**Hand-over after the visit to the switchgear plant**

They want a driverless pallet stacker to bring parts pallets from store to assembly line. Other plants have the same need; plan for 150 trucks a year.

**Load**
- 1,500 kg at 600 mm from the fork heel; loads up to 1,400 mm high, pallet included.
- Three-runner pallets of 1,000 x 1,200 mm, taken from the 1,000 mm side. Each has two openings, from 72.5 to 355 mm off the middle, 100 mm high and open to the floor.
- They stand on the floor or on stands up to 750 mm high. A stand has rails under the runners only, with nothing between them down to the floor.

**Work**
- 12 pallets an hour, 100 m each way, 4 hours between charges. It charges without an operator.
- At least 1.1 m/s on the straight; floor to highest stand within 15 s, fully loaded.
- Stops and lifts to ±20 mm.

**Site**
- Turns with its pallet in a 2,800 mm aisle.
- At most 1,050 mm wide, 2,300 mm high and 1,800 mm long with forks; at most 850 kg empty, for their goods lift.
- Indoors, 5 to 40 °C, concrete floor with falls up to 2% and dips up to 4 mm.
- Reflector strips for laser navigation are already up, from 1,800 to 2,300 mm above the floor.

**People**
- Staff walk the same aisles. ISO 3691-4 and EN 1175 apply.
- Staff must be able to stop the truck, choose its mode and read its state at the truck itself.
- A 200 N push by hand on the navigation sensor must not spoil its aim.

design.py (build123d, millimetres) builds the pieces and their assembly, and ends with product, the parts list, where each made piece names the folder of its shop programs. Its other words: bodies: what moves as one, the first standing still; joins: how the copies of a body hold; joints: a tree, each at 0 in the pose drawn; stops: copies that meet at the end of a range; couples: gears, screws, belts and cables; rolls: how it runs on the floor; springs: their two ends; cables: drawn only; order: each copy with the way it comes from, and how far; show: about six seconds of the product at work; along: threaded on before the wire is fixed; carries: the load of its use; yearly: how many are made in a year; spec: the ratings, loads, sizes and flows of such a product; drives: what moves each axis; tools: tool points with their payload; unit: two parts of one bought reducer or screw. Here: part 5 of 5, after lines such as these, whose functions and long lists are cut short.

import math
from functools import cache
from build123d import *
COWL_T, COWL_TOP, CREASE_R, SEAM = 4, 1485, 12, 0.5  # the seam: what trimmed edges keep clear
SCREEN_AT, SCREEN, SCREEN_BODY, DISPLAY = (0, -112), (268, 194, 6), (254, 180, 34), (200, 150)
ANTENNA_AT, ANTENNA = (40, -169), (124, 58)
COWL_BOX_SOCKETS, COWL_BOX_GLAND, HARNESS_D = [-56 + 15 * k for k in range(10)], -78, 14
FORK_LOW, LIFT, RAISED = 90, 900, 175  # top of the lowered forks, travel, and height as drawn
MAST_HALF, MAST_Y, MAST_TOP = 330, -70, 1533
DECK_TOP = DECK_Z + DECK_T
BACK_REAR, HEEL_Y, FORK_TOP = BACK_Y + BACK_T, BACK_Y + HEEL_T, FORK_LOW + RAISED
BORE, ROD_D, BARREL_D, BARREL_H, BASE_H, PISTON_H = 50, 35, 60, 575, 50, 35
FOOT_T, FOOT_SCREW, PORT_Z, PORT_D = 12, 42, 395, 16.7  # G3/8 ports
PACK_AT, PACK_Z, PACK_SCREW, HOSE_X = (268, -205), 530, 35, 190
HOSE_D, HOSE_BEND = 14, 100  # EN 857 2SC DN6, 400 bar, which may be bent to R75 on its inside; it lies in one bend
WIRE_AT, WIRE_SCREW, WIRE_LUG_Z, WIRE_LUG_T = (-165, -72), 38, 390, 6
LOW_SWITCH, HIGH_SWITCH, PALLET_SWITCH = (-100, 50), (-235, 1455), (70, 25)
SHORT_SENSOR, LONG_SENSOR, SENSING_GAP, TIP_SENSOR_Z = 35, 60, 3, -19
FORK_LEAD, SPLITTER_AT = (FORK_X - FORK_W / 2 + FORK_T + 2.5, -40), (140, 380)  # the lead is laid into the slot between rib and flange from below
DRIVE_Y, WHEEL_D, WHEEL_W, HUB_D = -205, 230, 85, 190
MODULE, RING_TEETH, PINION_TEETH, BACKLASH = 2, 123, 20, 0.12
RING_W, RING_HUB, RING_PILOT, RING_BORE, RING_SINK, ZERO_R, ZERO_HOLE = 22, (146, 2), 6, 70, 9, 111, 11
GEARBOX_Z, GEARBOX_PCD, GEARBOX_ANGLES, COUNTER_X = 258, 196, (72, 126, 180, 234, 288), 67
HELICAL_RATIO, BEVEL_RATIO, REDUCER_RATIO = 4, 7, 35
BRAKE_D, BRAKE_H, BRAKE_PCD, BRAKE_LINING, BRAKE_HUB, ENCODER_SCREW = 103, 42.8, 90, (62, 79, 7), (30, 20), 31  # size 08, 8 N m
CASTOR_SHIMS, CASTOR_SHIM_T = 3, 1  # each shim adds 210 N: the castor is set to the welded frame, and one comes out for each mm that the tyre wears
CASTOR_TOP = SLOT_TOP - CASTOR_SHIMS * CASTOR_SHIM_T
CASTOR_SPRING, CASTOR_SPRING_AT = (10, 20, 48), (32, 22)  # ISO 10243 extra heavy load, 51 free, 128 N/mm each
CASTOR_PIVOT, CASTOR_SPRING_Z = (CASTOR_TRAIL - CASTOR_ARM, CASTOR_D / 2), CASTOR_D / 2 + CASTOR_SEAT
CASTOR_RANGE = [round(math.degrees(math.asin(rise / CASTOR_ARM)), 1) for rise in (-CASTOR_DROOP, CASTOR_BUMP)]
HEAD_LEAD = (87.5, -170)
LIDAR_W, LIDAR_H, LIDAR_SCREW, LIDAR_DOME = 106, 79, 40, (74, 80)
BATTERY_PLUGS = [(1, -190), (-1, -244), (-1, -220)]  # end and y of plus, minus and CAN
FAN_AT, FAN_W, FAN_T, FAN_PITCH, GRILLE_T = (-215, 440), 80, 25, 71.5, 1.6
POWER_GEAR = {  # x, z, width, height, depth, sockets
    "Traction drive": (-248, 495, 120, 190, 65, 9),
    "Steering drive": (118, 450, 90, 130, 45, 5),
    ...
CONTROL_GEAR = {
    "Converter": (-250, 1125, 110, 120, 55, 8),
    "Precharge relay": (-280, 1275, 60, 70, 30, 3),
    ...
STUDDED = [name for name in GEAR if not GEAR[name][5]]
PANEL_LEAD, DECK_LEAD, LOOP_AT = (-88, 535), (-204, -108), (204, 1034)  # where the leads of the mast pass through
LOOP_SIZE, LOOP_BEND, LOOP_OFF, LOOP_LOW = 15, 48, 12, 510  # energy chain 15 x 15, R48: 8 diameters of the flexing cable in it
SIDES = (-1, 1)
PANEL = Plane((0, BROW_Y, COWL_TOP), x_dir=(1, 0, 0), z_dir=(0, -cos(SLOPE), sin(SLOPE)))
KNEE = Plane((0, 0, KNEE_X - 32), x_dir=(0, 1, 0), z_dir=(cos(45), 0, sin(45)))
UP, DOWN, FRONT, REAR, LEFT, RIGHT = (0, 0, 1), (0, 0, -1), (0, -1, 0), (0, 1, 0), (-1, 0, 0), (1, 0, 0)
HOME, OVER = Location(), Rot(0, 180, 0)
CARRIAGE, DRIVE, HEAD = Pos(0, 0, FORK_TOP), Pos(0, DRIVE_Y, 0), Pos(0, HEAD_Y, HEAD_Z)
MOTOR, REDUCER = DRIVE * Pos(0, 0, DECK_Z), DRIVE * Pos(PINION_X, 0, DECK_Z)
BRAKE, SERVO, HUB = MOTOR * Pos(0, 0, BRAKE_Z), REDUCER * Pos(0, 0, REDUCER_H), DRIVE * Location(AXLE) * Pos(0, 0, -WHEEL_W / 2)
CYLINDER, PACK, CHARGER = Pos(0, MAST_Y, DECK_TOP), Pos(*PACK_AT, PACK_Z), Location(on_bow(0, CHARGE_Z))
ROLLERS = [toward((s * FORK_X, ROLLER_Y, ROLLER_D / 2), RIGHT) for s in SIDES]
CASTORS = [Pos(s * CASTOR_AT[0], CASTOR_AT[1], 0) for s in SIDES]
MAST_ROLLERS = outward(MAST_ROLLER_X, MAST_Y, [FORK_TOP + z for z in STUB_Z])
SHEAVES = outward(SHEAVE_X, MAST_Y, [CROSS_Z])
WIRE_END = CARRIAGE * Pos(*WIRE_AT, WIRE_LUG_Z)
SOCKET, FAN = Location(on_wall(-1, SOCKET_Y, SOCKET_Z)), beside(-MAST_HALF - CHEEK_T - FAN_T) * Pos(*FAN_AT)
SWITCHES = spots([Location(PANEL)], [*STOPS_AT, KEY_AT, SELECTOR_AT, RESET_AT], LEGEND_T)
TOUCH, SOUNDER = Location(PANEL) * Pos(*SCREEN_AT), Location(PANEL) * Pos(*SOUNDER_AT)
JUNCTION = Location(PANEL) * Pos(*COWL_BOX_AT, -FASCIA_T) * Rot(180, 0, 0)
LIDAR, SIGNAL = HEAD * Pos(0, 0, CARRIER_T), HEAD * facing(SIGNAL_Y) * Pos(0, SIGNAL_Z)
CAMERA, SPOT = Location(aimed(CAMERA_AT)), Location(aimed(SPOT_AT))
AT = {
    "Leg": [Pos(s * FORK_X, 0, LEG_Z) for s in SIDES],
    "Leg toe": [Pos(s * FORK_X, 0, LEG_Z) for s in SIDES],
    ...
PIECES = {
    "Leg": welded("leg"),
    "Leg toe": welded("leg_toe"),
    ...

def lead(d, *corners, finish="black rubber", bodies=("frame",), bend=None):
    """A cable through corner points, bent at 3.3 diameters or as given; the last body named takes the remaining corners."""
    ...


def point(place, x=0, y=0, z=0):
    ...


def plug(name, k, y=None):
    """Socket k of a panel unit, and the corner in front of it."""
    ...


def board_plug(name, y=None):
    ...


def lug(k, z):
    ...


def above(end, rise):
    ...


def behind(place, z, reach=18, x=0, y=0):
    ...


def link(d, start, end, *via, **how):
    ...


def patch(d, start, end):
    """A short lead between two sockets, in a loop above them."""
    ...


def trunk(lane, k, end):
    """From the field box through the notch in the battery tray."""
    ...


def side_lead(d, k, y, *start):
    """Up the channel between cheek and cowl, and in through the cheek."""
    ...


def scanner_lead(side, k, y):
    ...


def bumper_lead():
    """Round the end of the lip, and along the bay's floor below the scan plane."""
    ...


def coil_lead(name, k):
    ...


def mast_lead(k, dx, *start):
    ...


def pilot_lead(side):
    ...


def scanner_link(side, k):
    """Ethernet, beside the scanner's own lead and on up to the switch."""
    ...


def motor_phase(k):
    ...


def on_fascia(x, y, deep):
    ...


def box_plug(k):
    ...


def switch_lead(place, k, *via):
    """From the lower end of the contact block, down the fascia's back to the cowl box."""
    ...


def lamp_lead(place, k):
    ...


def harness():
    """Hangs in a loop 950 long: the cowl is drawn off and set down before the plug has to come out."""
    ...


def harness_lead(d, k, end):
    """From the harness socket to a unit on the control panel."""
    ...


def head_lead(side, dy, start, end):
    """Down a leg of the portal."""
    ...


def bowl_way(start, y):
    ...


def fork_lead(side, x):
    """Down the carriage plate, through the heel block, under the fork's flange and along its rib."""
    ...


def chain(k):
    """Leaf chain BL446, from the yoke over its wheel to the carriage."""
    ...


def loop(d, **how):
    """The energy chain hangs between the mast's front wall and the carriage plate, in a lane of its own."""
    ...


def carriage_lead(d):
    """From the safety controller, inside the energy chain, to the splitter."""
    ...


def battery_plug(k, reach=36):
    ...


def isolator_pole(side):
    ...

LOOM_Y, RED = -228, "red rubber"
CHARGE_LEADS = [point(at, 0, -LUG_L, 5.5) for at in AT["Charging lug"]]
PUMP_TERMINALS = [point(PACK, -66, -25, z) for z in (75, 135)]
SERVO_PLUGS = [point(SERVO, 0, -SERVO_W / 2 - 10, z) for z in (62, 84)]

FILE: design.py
# 48 V, 80 Ah battery -> isolator on the right post (EN 1175; with its key out, nothing beyond it is live) -> 150 A fuse, 25 mm2 leads:
#   main contactor -> traction drive (50 A, 120 A peak) -> traction motor by three cores of 16 mm2, its encoder and its 24 V brake;
#                  -> 40 A fuse -> steering drive (15 A, 40 A peak, 6 mm2) -> steering motor and its absolute encoder;
#                  -> pump contactor -> pump motor (60 A).
#   15 A fuse -> converter, which the key switch turns on; every minus lead returns to the minus block.
#             -> precharge relay (22 ohm, 2.2 A at most) -> both drives' capacitors, for 1 s before the main contactor closes.
#   charging contacts -> charge contactor -> battery, 60 A. The two pilot contacts are the ends of its coil and of nothing else:
#     the docked charger feeds them 24 V, so bridging them does nothing, and a flat battery is charged without the truck's supply.
# 24 V, 12.5 A from the converter: safety controller, vehicle computer, network switch, IO board; each feeds what plugs into it.
# Safety controller: both stop buttons, reset, mode selector, battery, precharge relay; through the energy chain both fork tip sensors
#   and the pallet switch; through the field box the bumper, both scanners, the pendant and the main contactor's mirror contact,
#   and on a trunk of their own the traction encoder's second output, the steering angle and the fork height.
#   From these it switches the scanners' fields, and allows 0.3 m/s forks first or with the forks over 300 high (ISO 3691-4).
#   In bends it allows 0.48 m/s2 sideways, where a roller lifts at 0.77: full speed to 14 degrees of steering, 0.75 m/s at 45, 0.65 at 90.
#   A trip opens the IO board's stop loop at once, which feeds pump contactor and lowering valve: the forks stand still.
#   The traction drive brakes on a ramp of 1.8 m/s2 (stop category 1, IEC 60204-1), which the controller watches on its own encoder output.
#   The brake falls at standstill, or as soon as the ramp isn't kept, as under full load, where it helps the drive.
#   At standstill, and after 0.8 s at the latest, the drives' safe torque off and the main contactor open.
# IO board (RS-485 to the computer). Outputs: pump contactor, lowering valve, fan; sounder; front lamps; signal lamp and spotlight.
#   Inputs: low switch, zero switch (which checks the steering angle at the ring gear), the charge contactor's auxiliary contact; high switch.
# Computer: CAN to both drives and the height encoder; Ethernet to lidar, camera and screen, and by the switch to the radio and to each scanner.
# Cowl: the five switches, screen, sounder, both lamps and antenna plug into the cowl box; one harness with one plug joins it to the frame.
#   With that plug out, both stop channels and the key circuit are open.
# The leads of the head have an M8 or M12 plug at the unit's end, which goes through the holes first.
CABLES = [
    chain(0),
    chain(1),
    lead(HOSE_D, point(AT["Hose elbow"][0], 0, -42, PACK_AT[0] - 62 - HOSE_X), (HOSE_X, MAST_Y, PACK_Z), point(AT["Burst valve"][0] * Location(KNEE), z=40), bend=HOSE_BEND),
    lead(1, (*WIRE_AT, DECK_TOP + 76), point(WIRE_END, z=-22), finish="steel", bodies=["frame", "carriage"]),
    # 48 V
    link(10, battery_plug(0), isolator_pole(1), (374, BATTERY_PLUGS[0][1], 1050), (372, -110, 1180), finish=RED),
    link(10, isolator_pole(-1), lug(0, 612), (352, -172, 1130), *[(x, y, 1048) for x, y in ((352, -172), (-240, -172), (-240, -268), (-312, -268))], (-312, -268, 612), finish=RED),
    link(10, battery_plug(1), plug("Minus block", 0, BATTERY_PLUGS[1][1]), (-312, BATTERY_PLUGS[1][1], 665)),
    link(10, lug(3, 618), above(plug("Traction drive", 0, -242), 203), finish=RED),
    link(10, plug("Minus block", 1, -256), above(plug("Traction drive", 1, -256), 250)),
    *[motor_phase(k) for k in range(3)],
    link(10, lug(5, PUMP_TERMINALS[0].Z), [PUMP_TERMINALS[0], PUMP_TERMINALS[0] - Vector(70, 0, 0)], finish=RED),
    link(10, plug("Minus block", 2, PUMP_TERMINALS[1].Y), PUMP_TERMINALS[1:]),
    link(10, lug(1, 618), lug(6, 618), (-150, -222, 618), (-50, -222, 618), finish=RED),
    link(10, lug(7, 575), above(CHARGE_LEADS[1:], 338), finish=RED),
    link(10, plug("Minus block", 3, -290), above(CHARGE_LEADS[:1], 500)),
    link(6, lug(4, 604), above(plug("Steering drive", 0, -210), 204), finish=RED),
    link(6, plug("Minus block", 4, -210), above(plug("Steering drive", 1, -210), 160)),
    link(6, above(plug("Steering drive", 2, -295), 94), [SERVO_PLUGS[0], SERVO_PLUGS[0] - Vector(0, 50, 0)], finish="orange rubber"),
    link(6, lug(2, 630), above(plug("Converter", 0), -50), (-320, -205, 630), (-320, -205, 950), finish=RED),
    link(6, above(plug("Minus block", 5, -215), 59), above(plug("Converter", 1), -40), (-290, -215, 724), (-290, -205, 950)),
    link(4, plug("Converter", 7), plug("Precharge relay", 1)),
    link(4, plug("Precharge relay", 0, -212), plug("Traction drive", 5, -222), (-300, -212, 620), (-293, -222, 560)),
    # drives
    link(6, above(plug("Traction drive", 6, -262), 102), [point(BRAKE, 0, y, BRAKE_H + 14) for y in (-25, -57)]),
    link(4, [point(BRAKE, x, 0, BRAKE_H + 16) for x in (25, 64)], plug("Field box", 14, DRIVE_Y)),
    link(5, above(plug("Traction drive", 7, -290), 70), [point(BRAKE, 0, y, 24) for y in (-BRAKE_D / 2, -85)]),
    link(5, above(plug("Traction drive", 8), 140), plug("Field box", 0)),
    link(6, above(plug("Steering drive", 3, -305), 116), [SERVO_PLUGS[1], SERVO_PLUGS[1] - Vector(0, 60, 0)]),
    link(5, plug("Steering drive", 4, -205), plug("Field box", 20, -205)),
    # field box
    scanner_lead(-1, 1, -215),
    scanner_lead(1, 19, -272),
    scanner_link(-1, 2),
    scanner_link(1, 4),
    bumper_lead(),
    side_lead(5, 3, -200, point(SOCKET, z=-22), point(SOCKET, z=-42), (-382, -200, 300)),
    side_lead(3, 4, FAN_AT[0], point(FAN, 0, FAN_W / 2, FAN_T / 2)),
    mast_lead(5, 5, *behind(AT["Low switch"][0] * OVER, -LONG_SENSOR), (LOW_SWITCH[0], -86, 120), (*DECK_LEAD, 200), (*DECK_LEAD, PANEL_LEAD[1])),

    mast_lead(7, -5, (WIRE_AT[0] + 29, WIRE_AT[1], PORT_Z), (PANEL_LEAD[0] - 5, WIRE_AT[1], PORT_Z)),
    coil_lead("Main contactor", 6),
    coil_lead("Pump contactor", 8),
    coil_lead("Charge contactor", 11),
    pilot_lead(-1),
    pilot_lead(1),
    link(4, above([point(AT["Zero switch"][0], z=LONG_SENSOR)], 20), plug("Field box", 17), (ZERO_R, LOOM_Y, 430)),
    link(4, [point(PACK, -18, y, 0) for y in (-100, -115)], plug("Field box", 18, -290), (170, -320, PACK_Z)),
    trunk(0, 12, plug("Safety controller", 1)),
    trunk(1, 13, plug("Vehicle computer", 1)),
    trunk(2, 10, plug("Safety controller", 8)),
    trunk(3, 15, board_plug("field inputs")),
    trunk(4, 16, board_plug("field outputs")),
    # control panel
    patch(5, plug("Converter", 2), plug("Safety controller", 0)),
    patch(5, plug("Converter", 3), plug("Vehicle computer", 0)),
    patch(5, plug("Converter", 4), plug("Network switch", 0)),
    link(5, plug("Converter", 5), board_plug("supply")),
    patch(5, plug("Safety controller", 7), plug("Vehicle computer", 2)),
    link(3, above(plug("Safety controller", 11, -214), 120), plug("Precharge relay", 2, -214)),
    patch(5, plug("Vehicle computer", 8), plug("Network switch", 1)),
    link(5, plug("Network switch", 3), plug("Radio", 1)),
    link(4, plug("Vehicle computer", 3), board_plug("bus")),
    link(4, plug("Safety controller", 3, -214), board_plug("stop loop", -214)),
    link(5, battery_plug(2, 20), plug("Safety controller", 6), (-296, BATTERY_PLUGS[2][1], 1090)),
    link(3, behind(AT["High switch"][0] * OVER, -SHORT_SENSOR, 12), board_plug("high switch"), (-240, -160, 1345), (-240, LOOM_Y, 1233)),
    link(3, above(plug("Harness socket", 0, -195), 20), plug("Radio", 0, -195)),
    link(3, above(plug("Harness socket", 1, -205), 87), board_plug("sounder", -205)),
    link(4, above(plug("Harness socket", 2, -214), 87), board_plug("front lamps", -214)),
    harness_lead(4, 3, above(plug("Converter", 6), 60)),
    *[harness_lead(4, 4 + k, above(plug("Safety controller", socket), 50)) for k, socket in enumerate((2, 4, 5, 9))],
    harness_lead(5, 8, above(plug("Vehicle computer", 4), 70)),
    # cowl
    harness(),
    switch_lead(SWITCHES[0], 0, (-236, -100), (-236, -180), (-150, -195)),
    switch_lead(SWITCHES[2], 1, (-236, -185), (-150, -200)),
    switch_lead(SWITCHES[3], 2, (-150, -190)),
    lamp_lead(AT["Front lamp"][0], 3),
    link(5, behind(TOUCH, -SCREEN_BODY[2], 18, COWL_BOX_SOCKETS[4], -60), [box_plug(4)[0], point(JUNCTION, COWL_BOX_SOCKETS[4], 0, SCREEN_BODY[2] + 16)]),
    lamp_lead(AT["Front lamp"][1], 5),
    link(3, [(*ANTENNA_AT, COWL_TOP), (*ANTENNA_AT, 1440)], box_plug(6)),
    link(3, behind(SOUNDER, -22), box_plug(7), on_fascia(150, -190, 40)),
    switch_lead(SWITCHES[4], 8, (236, -195), (150, -210)),
    switch_lead(SWITCHES[1], 9, (236, -100), (236, -200), (150, -218)),
    # head
    head_lead(-1, -3, [point(LIDAR, x, 20, 30) for x in (-LIDAR_W / 2 - 10, -HEAD_LEAD[0] - 6)], above(plug("Vehicle computer", 5), 80)),
    head_lead(-1, 3, [*behind(SIGNAL, -14, 34, y=22), point(HEAD, -60, -72, 35), point(HEAD, -64, -20, 60), point(HEAD, -100, 10, 60)], board_plug("head lamps")),
    head_lead(1, -3, bowl_way(behind(CAMERA, -90, 30), -241), above(plug("Vehicle computer", 6), 80)),
    head_lead(1, 3, bowl_way(behind(SPOT, -150, 28), -225), board_plug("head lamps")),
    # carriage
    loop(LOOP_SIZE, finish="black plastic"),
    carriage_lead(6),
    fork_lead(-1, 122),
    fork_lead(1, 134),
    lead(3, *[point(CARRIAGE, *p) for p in [(158, -14, SPLITTER_AT[1] - 30), (158, -14, 100), (158, -31, 60), (158, -31, PALLET_SWITCH[1]), (PALLET_SWITCH[0], -31, PALLET_SWITCH[1])]],
         point(AT["Pallet switch"][0], z=SHORT_SENSOR), bodies=["carriage"]),
]


# ---- Product
def every(*names):
    return [f"{name}-{k + 1}" for name in names for k in range(len(AT[name]))]


def share(k, of, *names):
    """The copies that belong to the k-th of so many like sets."""
    return [copy for name in names for copy in every(name)[k * len(AT[name]) // of : (k + 1) * len(AT[name]) // of]]


def joined(how, first, *others):
    """Each copy of the more numerous piece, with its partner."""
    pairs = [(every(first), every(other)) for other in others]
    return [[a[k * len(a) // n], b[k * len(b) // n], how] for a, b in pairs for n in [max(len(a), len(b))] for k in range(n)]


def put(way, travel, *names):
    return [{"put": every(*names), "from": list(way), "travel": travel}]


def fit(*names, travel=70, sense=1, among=None):
    """Steps that bring pieces in along their own axis, one step for each direction."""
    steps = {}
    for name in names:
        for copy, at in zip(every(name), AT[name]):
            if among is None or copy in among:
                steps.setdefault(tuple(round(sense * v, 4) + 0 for v in Plane(at).z_dir), []).append(copy)
    return [{"put": copies, "from": list(way), "travel": travel} for way, copies in steps.items()]


def paired(name, travel):
    """A left and a right piece, each from its own side."""
    return [{"put": [copy], "from": [s, 0, 0], "travel": travel} for copy, s in zip(every(name), SIDES)]


def group(name, steps, way, travel):
    return [{"group": name, "steps": steps}, {"put": [f"@{name}"], "from": list(way), "travel": travel}]


def hinge(name, on, moves, at, axis, **more):
    return {"name": name, "type": "hinge", "on": on, "moves": moves, "at": list(at.position), "axis": list(axis), **more}


def load_roller(k):
    own = share(k, 2, "Roller bearing inner ring", "Roller bearing outer ring", "Roller shim", "Roller pin circlip")
    steps = [{"put": share(k, 2, "Load roller")}, {"put": share(k, 2, "Roller spacer"), "from": list(RIGHT), "travel": 90}]
    steps += fit("Roller bearing inner ring", "Roller bearing outer ring", travel=30, among=own)
    fitting = group(f"load roller {k + 1}", steps, UP, 100) + [{"put": share(k, 2, "Roller shim"), "from": list(UP), "travel": 70}]
    return fitting + [{"put": share(k, 2, "Roller pin"), "from": [SIDES[k], 0, 0], "travel": 130}] + fit("Roller pin circlip", travel=15, among=own)


HANDS = ("left", "right")
RING_RATIO = RING_TEETH / PINION_TEETH
STEER_RANGE = 110

FRAME_ORDER = [
    {"put": ["Bulkhead-1"]}, *paired("Leg", 60), *put(REAR, 30, "Leg toe"), *paired("Packer", 40), *put(UP, 60, "Mast rail"), *put(FRONT, 120, "Deck"),
    *put(FRONT, 90, "Gear guard"), *put(FRONT, 40, "Middle tie", "Top tie"),
    *put(REAR, 120, "Yoke"), *put(FRONT, 60, "Battery tray", "Top shelf"), *paired("Cheek", 40), *put(FRONT, 150, "Wing"), *put(FRONT, 150, "Bay wall"), *put(DOWN, 15, "Bay floor"),
    *put(UP, 30, "Cowl guide"), *put(FRONT, 380, "Band"), *fit("Wing grommet", "Deck grommet", travel=30),
]
DRIVE_ORDER = [
    {"put": ["Drive plate-1"]}, *put(DOWN, 40, "Slewing bearing outer ring", "Slewing bearing inner ring"), *fit("Slewing bearing screw"),
    *put(DOWN, 40, "Ring gear"), *fit("Ring gear screw"),
    *put(DOWN, 90, "Gearbox housing", "Gearbox input", "Gearbox countershaft", "Gearbox output", "Axle bearing cone", "Axle bearing cup", "Axle seal"), *fit("Gearbox screw"),
    *group("drive wheel", [{"put": ["Wheel hub-1"]}, *fit("Drive tyre", travel=100)], LEFT, 130), *fit("Wheel screw"),
    *put(UP, 90, "Reducer case", "Reducer output", "Reducer input"), *fit("Reducer screw"),
    *put(DOWN, 40, "Pinion"), *fit("Pinion washer"), *fit("Pinion screw"),
    *group("steering motor", [{"put": every("Steering motor", "Steering rotor")}, *put(RIGHT, 40, "Steering key")], UP, 50), *fit("Steering motor screw"),
    {"put": ["Gearbox key-1"], "path": [[8, 0, 0], [0, 0, 80]]}, *put(UP, 80, "Gearbox hub"), *put(UP, 60, "Coupling spider"),
    *group("traction motor", [{"put": every("Traction motor", "Traction rotor")}, *put(RIGHT, 70, "Traction key"), *put(DOWN, 50, "Motor hub"), *fit("Hub set screw")], UP, 70),
    *fit("Traction motor screw"),
    *put(UP, 80, "Brake flange"), *fit("Brake flange screw"), *put(RIGHT, 70, "Brake key"),
    *put(UP, 70, "Brake body", "Brake disc"), *fit("Brake screw"), *fit("Traction encoder"), *fit("Encoder screw"), *fit("Zero switch"), *fit("Zero switch nut"),
]
CARRIAGE_ORDER = [
    {"put": ["Carriage plate-1"]}, *put(REAR, 40, "Heel block"), *put(FRONT, 40, "Carriage side", "Chain lug", "Wire lug"), *fit("Roller stub"),
    *put(REAR, 40, "Fork rib"),
    *[step for k in (0, 1) for step in group(f"{HANDS[k]} fork", [{"put": share(k, 2, "Fork")}, {"put": share(k, 2, "Fork nose"), "from": list(REAR), "travel": 200}], UP, 160)],
    *fit("Mast roller inner ring", "Mast roller outer ring"), *fit("Mast roller circlip", travel=20),
    *fit("Thrust roller washer"), *fit("Thrust roller stud", "Thrust roller ring"), *fit("Thrust roller nut"),
    *fit("Fork tip sensor", sense=-1), *fit("Fork tip nut"), *fit("Pallet switch", "Splitter", "Moving loop bracket"), *fit("Pallet switch nut", "Splitter screw", "Moving loop screw"),
    *fit("Carriage anchor nut", among=share(0, 2, "Carriage anchor nut")), *fit("Carriage anchor"), *fit("Carriage anchor nut", among=share(1, 2, "Carriage anchor nut")),
    *put(DOWN, 30, "Wire end"), *fit("Wire end nut"),
]
CROSSHEAD_ORDER = [
    {"put": ["Crosshead-1"]},
    *[step for k in (0, 1) for step in group(f"{HANDS[k]} chain wheel", [{"put": share(k, 2, "Chain wheel")}, {"put": share(k, 2, "Chain wheel inner ring", "Chain wheel outer ring"),
                                                                         "from": [-SIDES[k], 0, 0], "travel": 40},
                                                                        {"put": share(k, 2, "Bore circlip"), "from": [-SIDES[k], 0, 0], "travel": 10}], (SIDES[k], 0, 0), 50)],
    *fit("Chain wheel circlip", travel=20),
]
POWER_ORDER = [
    {"put": ["Power panel-1"]}, *fit("Panel grommet"), *fit(*POWER_GEAR), *fit("Power gear screw"),
    *fit("Copper link"), *fit("Cable lug", "Converter fuse", "Steering fuse"), *fit("Stud washer"), *fit("Stud nut"), *fit("Stud boot"),
]
CONTROL_ORDER = [
    {"put": ["Control panel-1"]}, *fit("Loop grommet", "Fixed loop bracket"), *fit("Fixed loop screw"), *fit(*CONTROL_GEAR), *fit("Control gear screw"),
    *fit("Standoff"), *fit("IO board"), *fit("Board screw"),
]
CHARGER_ORDER = [
    {"put": ["Charging block-1"]}, *fit("Power contact", "Pilot contact"), *fit("Terminal screw", "Contact screw", "Pilot screw"), *fit("Contact nut", "Pilot nut"),
]
FASCIA_ORDER = [
    {"put": ["Fascia-1"]}, *fit("Fascia stud", sense=-1), *fit("Cowl box"), *fit("Cowl box washer"), *fit("Cowl box nut"),
    *fit("Touchscreen", "Display"), *fit("Screen clamp", sense=-1), *fit("Legend disc", "Sounder"),
    *fit("Stop button body", "Stop button head", "Key switch body", "Key", "Key ring", "Spare key", "Selector body", "Selector knob", "Reset button body", "Reset button cap"),
    *fit("Switch nut", "Sounder nut"), *fit("Stop button contacts", "Key switch contacts", "Selector contacts", "Reset button contacts", sense=-1), *fit("Antenna"),
]
COWL_ORDER = [
    {"put": ["Cowl-1"]}, *fit("Handle"), *fit("Front lamp", sense=-1), *fit("Lamp screw"), *fit("Rating plate"),
    *group("fascia", FASCIA_ORDER, PANEL.z_dir, 120), *fit("Fascia washer", travel=20), *fit("Fascia nut", travel=20),
]
PORTAL_ORDER = [
    {"put": ["Portal face-2"]}, *put(FRONT, 50, "Portal side", "Portal arch", "Portal crotch"), {"put": ["Portal face-1"], "from": list(FRONT), "travel": 30},
    *put(DOWN, 30, "Portal foot"), *put(UP, 30, "Head plate"),
]
HEAD_ORDER = [
    {"put": ["Head carrier-1"]}, *fit("Carrier grommet"), *fit("Lidar", "Lidar dome"), *fit("Lidar screw"), *put(UP, 60, "Signal lamp base", "Signal lamp lens"), *fit("Signal lamp screw"),
    *fit("Hood pillar", "Bowl pillar"), *put(DOWN, 110, "Head bowl"), *put(DOWN, 30, "Left cradle", "Right cradle"), *fit("Cradle screw", travel=180),
    *fit("Obstacle camera", travel=110), *fit("Spotlight", "Spotlight lens", travel=110), *fit("Pivot screw"),
]

product = {
    "name": "Driverless pallet stacker, 1500 kg",
    "yearly": 150,
    "pieces": PIECES,
    "bodies": {
        "frame": ["Bulkhead-1"],
        "steering": every("Slewing bearing inner ring", "Ring gear", "Ring gear screw", "Gearbox housing", "Gearbox screw", "Axle bearing cup", "Axle seal"),
        "drive wheel": every("Gearbox output", "Axle bearing cone", "Wheel hub", "Drive tyre", "Wheel screw"),
        "countershaft": every("Gearbox countershaft"),
        "traction rotor": every("Traction rotor", "Traction key", "Motor hub", "Hub set screw", "Coupling spider", "Gearbox hub", "Gearbox key", "Gearbox input", "Brake disc", "Brake key"),
        "pinion": every("Reducer output", "Pinion", "Pinion washer", "Pinion screw"),
        "steering rotor": every("Steering rotor", "Steering key", "Reducer input"),
        "carriage": every("Carriage plate", "Heel block", "Carriage side", "Roller stub", "Fork", "Fork nose", "Fork rib", "Chain lug", "Wire lug", "Mast roller inner ring", "Mast roller circlip",
                          "Thrust roller stud", "Thrust roller washer", "Thrust roller nut", "Fork tip sensor", "Fork tip nut", "Pallet switch", "Pallet switch nut",
                          "Splitter", "Splitter screw", "Moving loop bracket", "Moving loop screw", "Carriage anchor", "Carriage anchor nut", "Wire end", "Wire end nut"),
        "ram": every("Cylinder rod", "Crosshead", "Crosshead screw", "Chain wheel inner ring", "Chain wheel circlip"),
        **{f"{HANDS[k]} chain wheel": share(k, 2, "Chain wheel", "Chain wheel outer ring", "Bore circlip") for k in (0, 1)},
        **{f"{HANDS[k]} load roller": share(k, 2, "Load roller", "Roller bearing outer ring") for k in (0, 1)},
        **{f"{HANDS[k]} castor": share(k, 2, "Castor fork", "Castor spring") for k in (0, 1)},
        **{f"{HANDS[k]} castor arm": share(k, 2, "Castor arm") for k in (0, 1)},
        **{f"{HANDS[k]} castor wheel": share(k, 2, "Castor wheel") for k in (0, 1)},
        **{f"mast roller {k + 1}": share(k, 4, "Mast roller outer ring") for k in range(4)},
        **{f"thrust roller {k + 1}": share(k, 4, "Thrust roller ring") for k in range(4)},
    },
    "joins": [
        # MAG welds: chassis, carriage, portal. Fork roots, mast feet and toes are butt-welded through their bevels and dressed; the rest are fillets
        *joined("weld", "Leg", "Leg toe", "Bulkhead", "Packer", "Mast rail"),
        *joined("weld", "Mast rail", "Packer", "Deck", "Cheek", "Middle tie", "Top tie"),
        *joined("weld", "Cheek", "Packer", "Deck", "Wing", "Battery tray", "Bay floor"),
        *joined("weld", "Deck", "Bulkhead"),
        *joined("weld", "Middle tie", "Yoke", "Battery tray"),
        *joined("weld", "Top tie", "Top shelf"),
        *joined("weld", "Bay wall", "Wing", "Bay floor"),
        *joined("weld", "Band", "Wing", "Bay floor"),
        *joined("weld", "Gear guard", "Bulkhead", "Mast rail"),
        *joined("weld", "Wing", "Cowl guide"),
        *joined("weld", "Carriage plate", "Heel block", "Carriage side", "Chain lug", "Wire lug"),
        *joined("weld", "Heel block", "Carriage side", "Fork", "Fork rib"),
        *joined("weld", "Carriage side", "Roller stub"),
        *joined("weld", "Fork", "Fork rib", "Fork nose"),
        *[[face, wall, "weld"] for face in every("Portal face") for wall in every("Portal side", "Portal arch", "Portal crotch", "Portal foot", "Head plate")],
        *joined("weld", "Portal side", "Portal foot", "Head plate"),
        *joined("weld", "Fascia", "Fascia stud"),  # capacitor discharge, which leaves no mark on the face
        # Every steel screw has a locking patch (DIN 267-28) that its standard's name leaves out
        *joined("press", "Load roller", "Roller bearing outer ring"),
        *joined("press", "Chain wheel", "Chain wheel outer ring"),
        *joined("press", "Wheel hub", "Drive tyre"),
        *joined("press", "Deck", "Drive plate dowel"),
        *[[holder, boot, "press"] for k, holder in enumerate(every(*STUDDED)) for boot in share(k, len(STUDDED), "Stud boot")],
        *[[post, nut, "press"] for k, post in enumerate(every("Left post", "Right post")) for nut in share(k, 2, "Clinch nut")],
        *joined("snap", "Cowl", "Handle"),
        *joined("snap", "Roller pin", "Roller pin circlip"),
        *joined("snap", "Roller stub", "Mast roller circlip"),
        *joined("snap", "Crosshead", "Chain wheel circlip"),
        *joined("snap", "Chain wheel", "Bore circlip"),
        *joined("glue", "Signal lamp base", "Signal lamp lens"),  # both lenses come bonded in
        *joined("glue", "Spotlight", "Spotlight lens"),
        *joined("glue", "Cowl", "Rating plate"),
        *joined("glue", "Fascia", "Antenna"),
        *joined("glue", "Band", "Bumper"),
    ],
    "joints": [
        hinge("steer", "frame", "steering", AT["Ring gear"][0], UP, range=[-STEER_RANGE, STEER_RANGE]),  # the controller's limits; no cable turns with it
        hinge("traction", "steering", "drive wheel", AT["Gearbox output"][0], RIGHT),
        hinge("countershaft", "steering", "countershaft", DRIVE * Pos(COUNTER_X, 0, 220), UP),
        hinge("traction rotor", "steering", "traction rotor", MOTOR, UP),  # it runs in the motor on the frame, on the steering axis
        hinge("pinion", "frame", "pinion", REDUCER, UP),
        hinge("steering rotor", "frame", "steering rotor", SERVO, UP),
        {"name": "lift", "type": "slide", "on": "frame", "moves": "carriage", "at": [0, MAST_Y, FORK_TOP], "axis": list(UP), "range": [-RAISED, LIFT - RAISED]},
        {"name": "ram", "type": "slide", "on": "frame", "moves": "ram", "at": [0, MAST_Y, DECK_TOP + BARREL_H], "axis": list(UP), "range": [-RAISED / 2, (LIFT - RAISED) / 2]},
        *[hinge(f"{hand} chain wheel", "ram", f"{hand} chain wheel", at, RIGHT) for hand, at in zip(HANDS, SHEAVES)],
        *[hinge(f"{hand} load roller", "frame", f"{hand} load roller", at, RIGHT) for hand, at in zip(HANDS, ROLLERS)],
        *[hinge(f"{hand} castor", "frame", f"{hand} castor", at * Pos(0, 0, CASTOR_TOP - 18), UP) for hand, at in zip(HANDS, CASTORS)],
        # Each castor bears 700 N as set, 270 on its lower stop and 2000 on its upper one: the empty truck keeps 4 kN on its drive wheel,
        # and 1.9 kN in a dip of 5. Together they resist a roll with 22 kN m/rad, where the weight asks 3.3
        *[hinge(f"{hand} castor arm", f"{hand} castor", f"{hand} castor arm", at * Pos(0, *CASTOR_PIVOT), RIGHT, range=CASTOR_RANGE) for hand, at in zip(HANDS, CASTORS)],
        *[hinge(f"{hand} castor wheel", f"{hand} castor arm", f"{hand} castor wheel", at, RIGHT) for hand, at in zip(HANDS, AT["Castor wheel"])],
        *[hinge(f"mast roller {k + 1}", "carriage", f"mast roller {k + 1}", at, RIGHT) for k, at in enumerate(MAST_ROLLERS)],
        *[hinge(f"thrust roller {k + 1}", "carriage", f"thrust roller {k + 1}", at, FRONT) for k, at in enumerate(AT["Thrust roller ring"])],
    ],
    "stops": [
        {"joint": "lift", "at": -RAISED, "between": ["Carriage side-1", "Leg-1"]},
        {"joint": "lift", "at": LIFT - RAISED, "between": ["Mast roller outer ring-2", "Lift buffer-1"]},
        {"joint": "ram", "at": -RAISED / 2, "between": ["Cylinder rod-1", "Cylinder barrel-1"]},
        {"joint": "ram", "at": (LIFT - RAISED) / 2, "between": ["Cylinder rod-1", "Cylinder barrel-1"]},
        *[{"joint": f"{HANDS[k]} castor arm", "at": end, "between": share(k, 2, "Castor arm", "Castor fork")} for k in (0, 1) for end in CASTOR_RANGE],
    ],
    "springs": [{"copy": copy, "from": [f"{HANDS[k // 2]} castor", list(point(at, z=CASTOR_SPRING[2]))], "to": [f"{HANDS[k // 2]} castor arm", list(at.position)]}
                for k, (copy, at) in enumerate(zip(every("Castor spring"), AT["Castor spring"]))],
    "couples": [
        {"follows": "countershaft", "drive": "traction", "ratio": BEVEL_RATIO, "between": ["Gearbox countershaft-1", "Gearbox output-1"], "unit": True},
        {"follows": "traction rotor", "drive": "countershaft", "ratio": -HELICAL_RATIO, "between": ["Gearbox input-1", "Gearbox countershaft-1"], "unit": True},
        {"follows": "pinion", "drive": "steer", "ratio": -RING_RATIO, "between": ["Pinion-1", "Ring gear-1"]},
        {"follows": "steering rotor", "drive": "pinion", "ratio": REDUCER_RATIO, "between": ["Reducer input-1", "Reducer output-1"], "unit": True},
        {"follows": "ram", "drive": "lift", "ratio": 0.5, "cable": True},  # the ram drives the carriage, through two leaf chains
    ],
    "drives": [
        # 5 and 12 N m at 28:1, 11% lost. A safety stop is a ramp of 1.8 m/s2, 0.28 m from 1 m/s; the empty truck's rollers lift at 3.2.
        # The brake alone, as when the supply fails, gives 2.2 kN with the gear loss: 2.85 m/s2 empty, 1 m/s2 laden, and it holds on 9%
        {"joint": "traction", "by": ["Traction motor-1", "Traction rotor-1"], "rated": 125, "peak": 300, "speed": 643, "brake": True, "with": "steer"},
        # 1.27 and 3.3 N m at 215:1, 16% lost
        {"joint": "steer", "by": ["Steering motor-1", "Steering rotor-1"], "rated": 230, "peak": 600, "speed": 84},
        # 50 bore at 190 and 200 bar, halved by the chains, 5% lost. Its brake is the seat valves of the power unit
        {"joint": "lift", "by": ["Cylinder barrel-1", "Cylinder rod-1"], "rated": 17700, "peak": 18600, "speed": 80, "brake": True},
    ],
    "tools": [{"on": "Fork-1", "at": [0, HEEL_Y + 600, FORK_TOP], "payload_kg": 1500}],  # the load lies on both forks
    "carries": [{"on": every("Fork"), "newtons": 14700}],
    "rolls": {"along": list(FRONT), "driven_by": "traction",
              "wheels": [["traction", "Drive tyre-1"], *[[f"{hand} load roller", f"Load roller-{k + 1}"] for k, hand in enumerate(HANDS)],
                         *[[f"{hand} castor wheel", f"Castor wheel-{k + 1}"] for k, hand in enumerate(HANDS)]]},
    "cables": CABLES,
    "order": [
        # Frame, carriage and portal are coated once welded; chains, hose and cables go in with the units that they join
        *FRAME_ORDER, *load_roller(0), *load_roller(1),
        *[{"put": share(k, CASTOR_SHIMS, "Castor shim"), "from": list(DOWN), "travel": 170} for k in range(CASTOR_SHIMS)],
        *put(DOWN, 170, "Castor plate", "Castor fork", "Castor arm", "Castor spring", "Castor wheel"), *fit("Castor screw"),
        *fit("Low switch", sense=-1), *fit("Low switch nut"), *fit("High switch"), *fit("High switch nut"),
        *put(LEFT, 40, "Fan"), *fit("Fan grille", travel=40), *fit("Fan screw"),
        *group("power panel", POWER_ORDER, FRONT, 280), *fit("Panel washer", among=share(0, 2, "Panel washer")), *fit("Panel screw", among=share(0, 2, "Panel screw")),
        *put(DOWN, 30, "Drive plate dowel"), *group("steered drive", DRIVE_ORDER, DOWN, 560), *fit("Drive plate screw"),
        *put(REAR, 120, "Cylinder barrel", "Cylinder rod"), *fit("Cylinder screw"), *fit("Burst valve", travel=20), *put(REAR, 40, "Retainer"), *fit("Retainer screw"),
        *put(REAR, 120, "Height encoder"), *fit("Height encoder screw"),
        *fit("Mast anchor nut", among=share(0, 2, "Mast anchor nut")), *fit("Mast anchor"), *fit("Mast anchor nut", among=share(1, 2, "Mast anchor nut")),
        *[step for k, name in enumerate(("Left post", "Right post"))
          for step in group(name.lower(), [{"put": every(name)}, *fit("Clinch nut", travel=20, among=share(k, 2, "Clinch nut"))], REAR, 80)], *fit("Post screw", travel=30),
        *put(DOWN, 30, "Isolator body"), *fit("Isolator screw", travel=30), *fit("Isolator key", travel=30),
        *group("carriage", CARRIAGE_ORDER, UP, 1400), *group("crosshead", CROSSHEAD_ORDER, UP, 520), *fit("Crosshead screw"),
        *group("mast cap", [{"put": every("Mast cap")}, *fit("Lift buffer", travel=20)], UP, 100), *fit("Mast cap washer"), *fit("Mast cap screw"),
        *group("power pack", [{"put": every("Valve block", "Pump motor", "Oil tank")}, *fit("Tie screw", travel=160), *fit("Hose elbow", travel=20)], FRONT, 260), *fit("Power pack screw"),
        *group("control panel", CONTROL_ORDER, FRONT, 280), *fit("Panel washer", among=share(1, 2, "Panel washer")), *fit("Panel screw", among=share(1, 2, "Panel screw")),
        *put(FRONT, 260, "Battery"), *fit("Battery screw"), *put(FRONT, 80, "Battery strap"), *fit("Strap screw"),
        *[{"put": share(k, 2, "Scanner base", "Scanner hood"), "path": [[0, 0, 29], [SIDES[k] * 90, -90, 0]]} for k in (0, 1)], *fit("Scanner screw", travel=40),
        *group("charging block", CHARGER_ORDER, FRONT, 50), *fit("Charging block screw"), *fit("Terminal spacer", travel=20), *fit("Charging lug", travel=20), *fit("Terminal nut", travel=18),
        *fit("Pendant socket"), *fit("Socket screw"), *put(FRONT, 340, "Bumper"),
        *group("portal", PORTAL_ORDER, UP, 60), *fit("Portal screw", "Portal bolt", travel=35), *fit("Dome nut", travel=25), *fit("Portal grommet", sense=-1, travel=30),
        *fit("Harness plug", travel=30), *group("cowl", COWL_ORDER, FRONT, 420), *fit("Cowl sleeve"), *fit("Cowl screw"), *fit("Fascia screw"),
        *group("head", HEAD_ORDER, FRONT, 200), *fit("Head screw", "Head grommet", travel=100), *fit("Head hood", travel=180), *fit("Hood screw"),
    ],
    "show": [
        {"move": {"lift": -RAISED}, "seconds": 0.8},
        {"move": {"traction": -300}, "seconds": 1.2},
        {"move": {"lift": LIFT - RAISED}, "seconds": 1.8},
        {"move": {"steer": 70}, "seconds": 0.6},
        {"move": {"steer": 0}, "seconds": 0.6},
        {"move": {"traction": 200, "lift": 0}, "seconds": 1.6},
    ],
    "spec": {
        "grams": 750000,
        "volts": 48,
        "watts": 4500,
        "flows": [{"of": "oil", "bar": 200, "in": list(point(AT["Burst valve"][0] * Location(KNEE), z=36)), "out": list(point(CYLINDER, z=BASE_H + RAISED / 4)), "bore": 6}],
    },
}
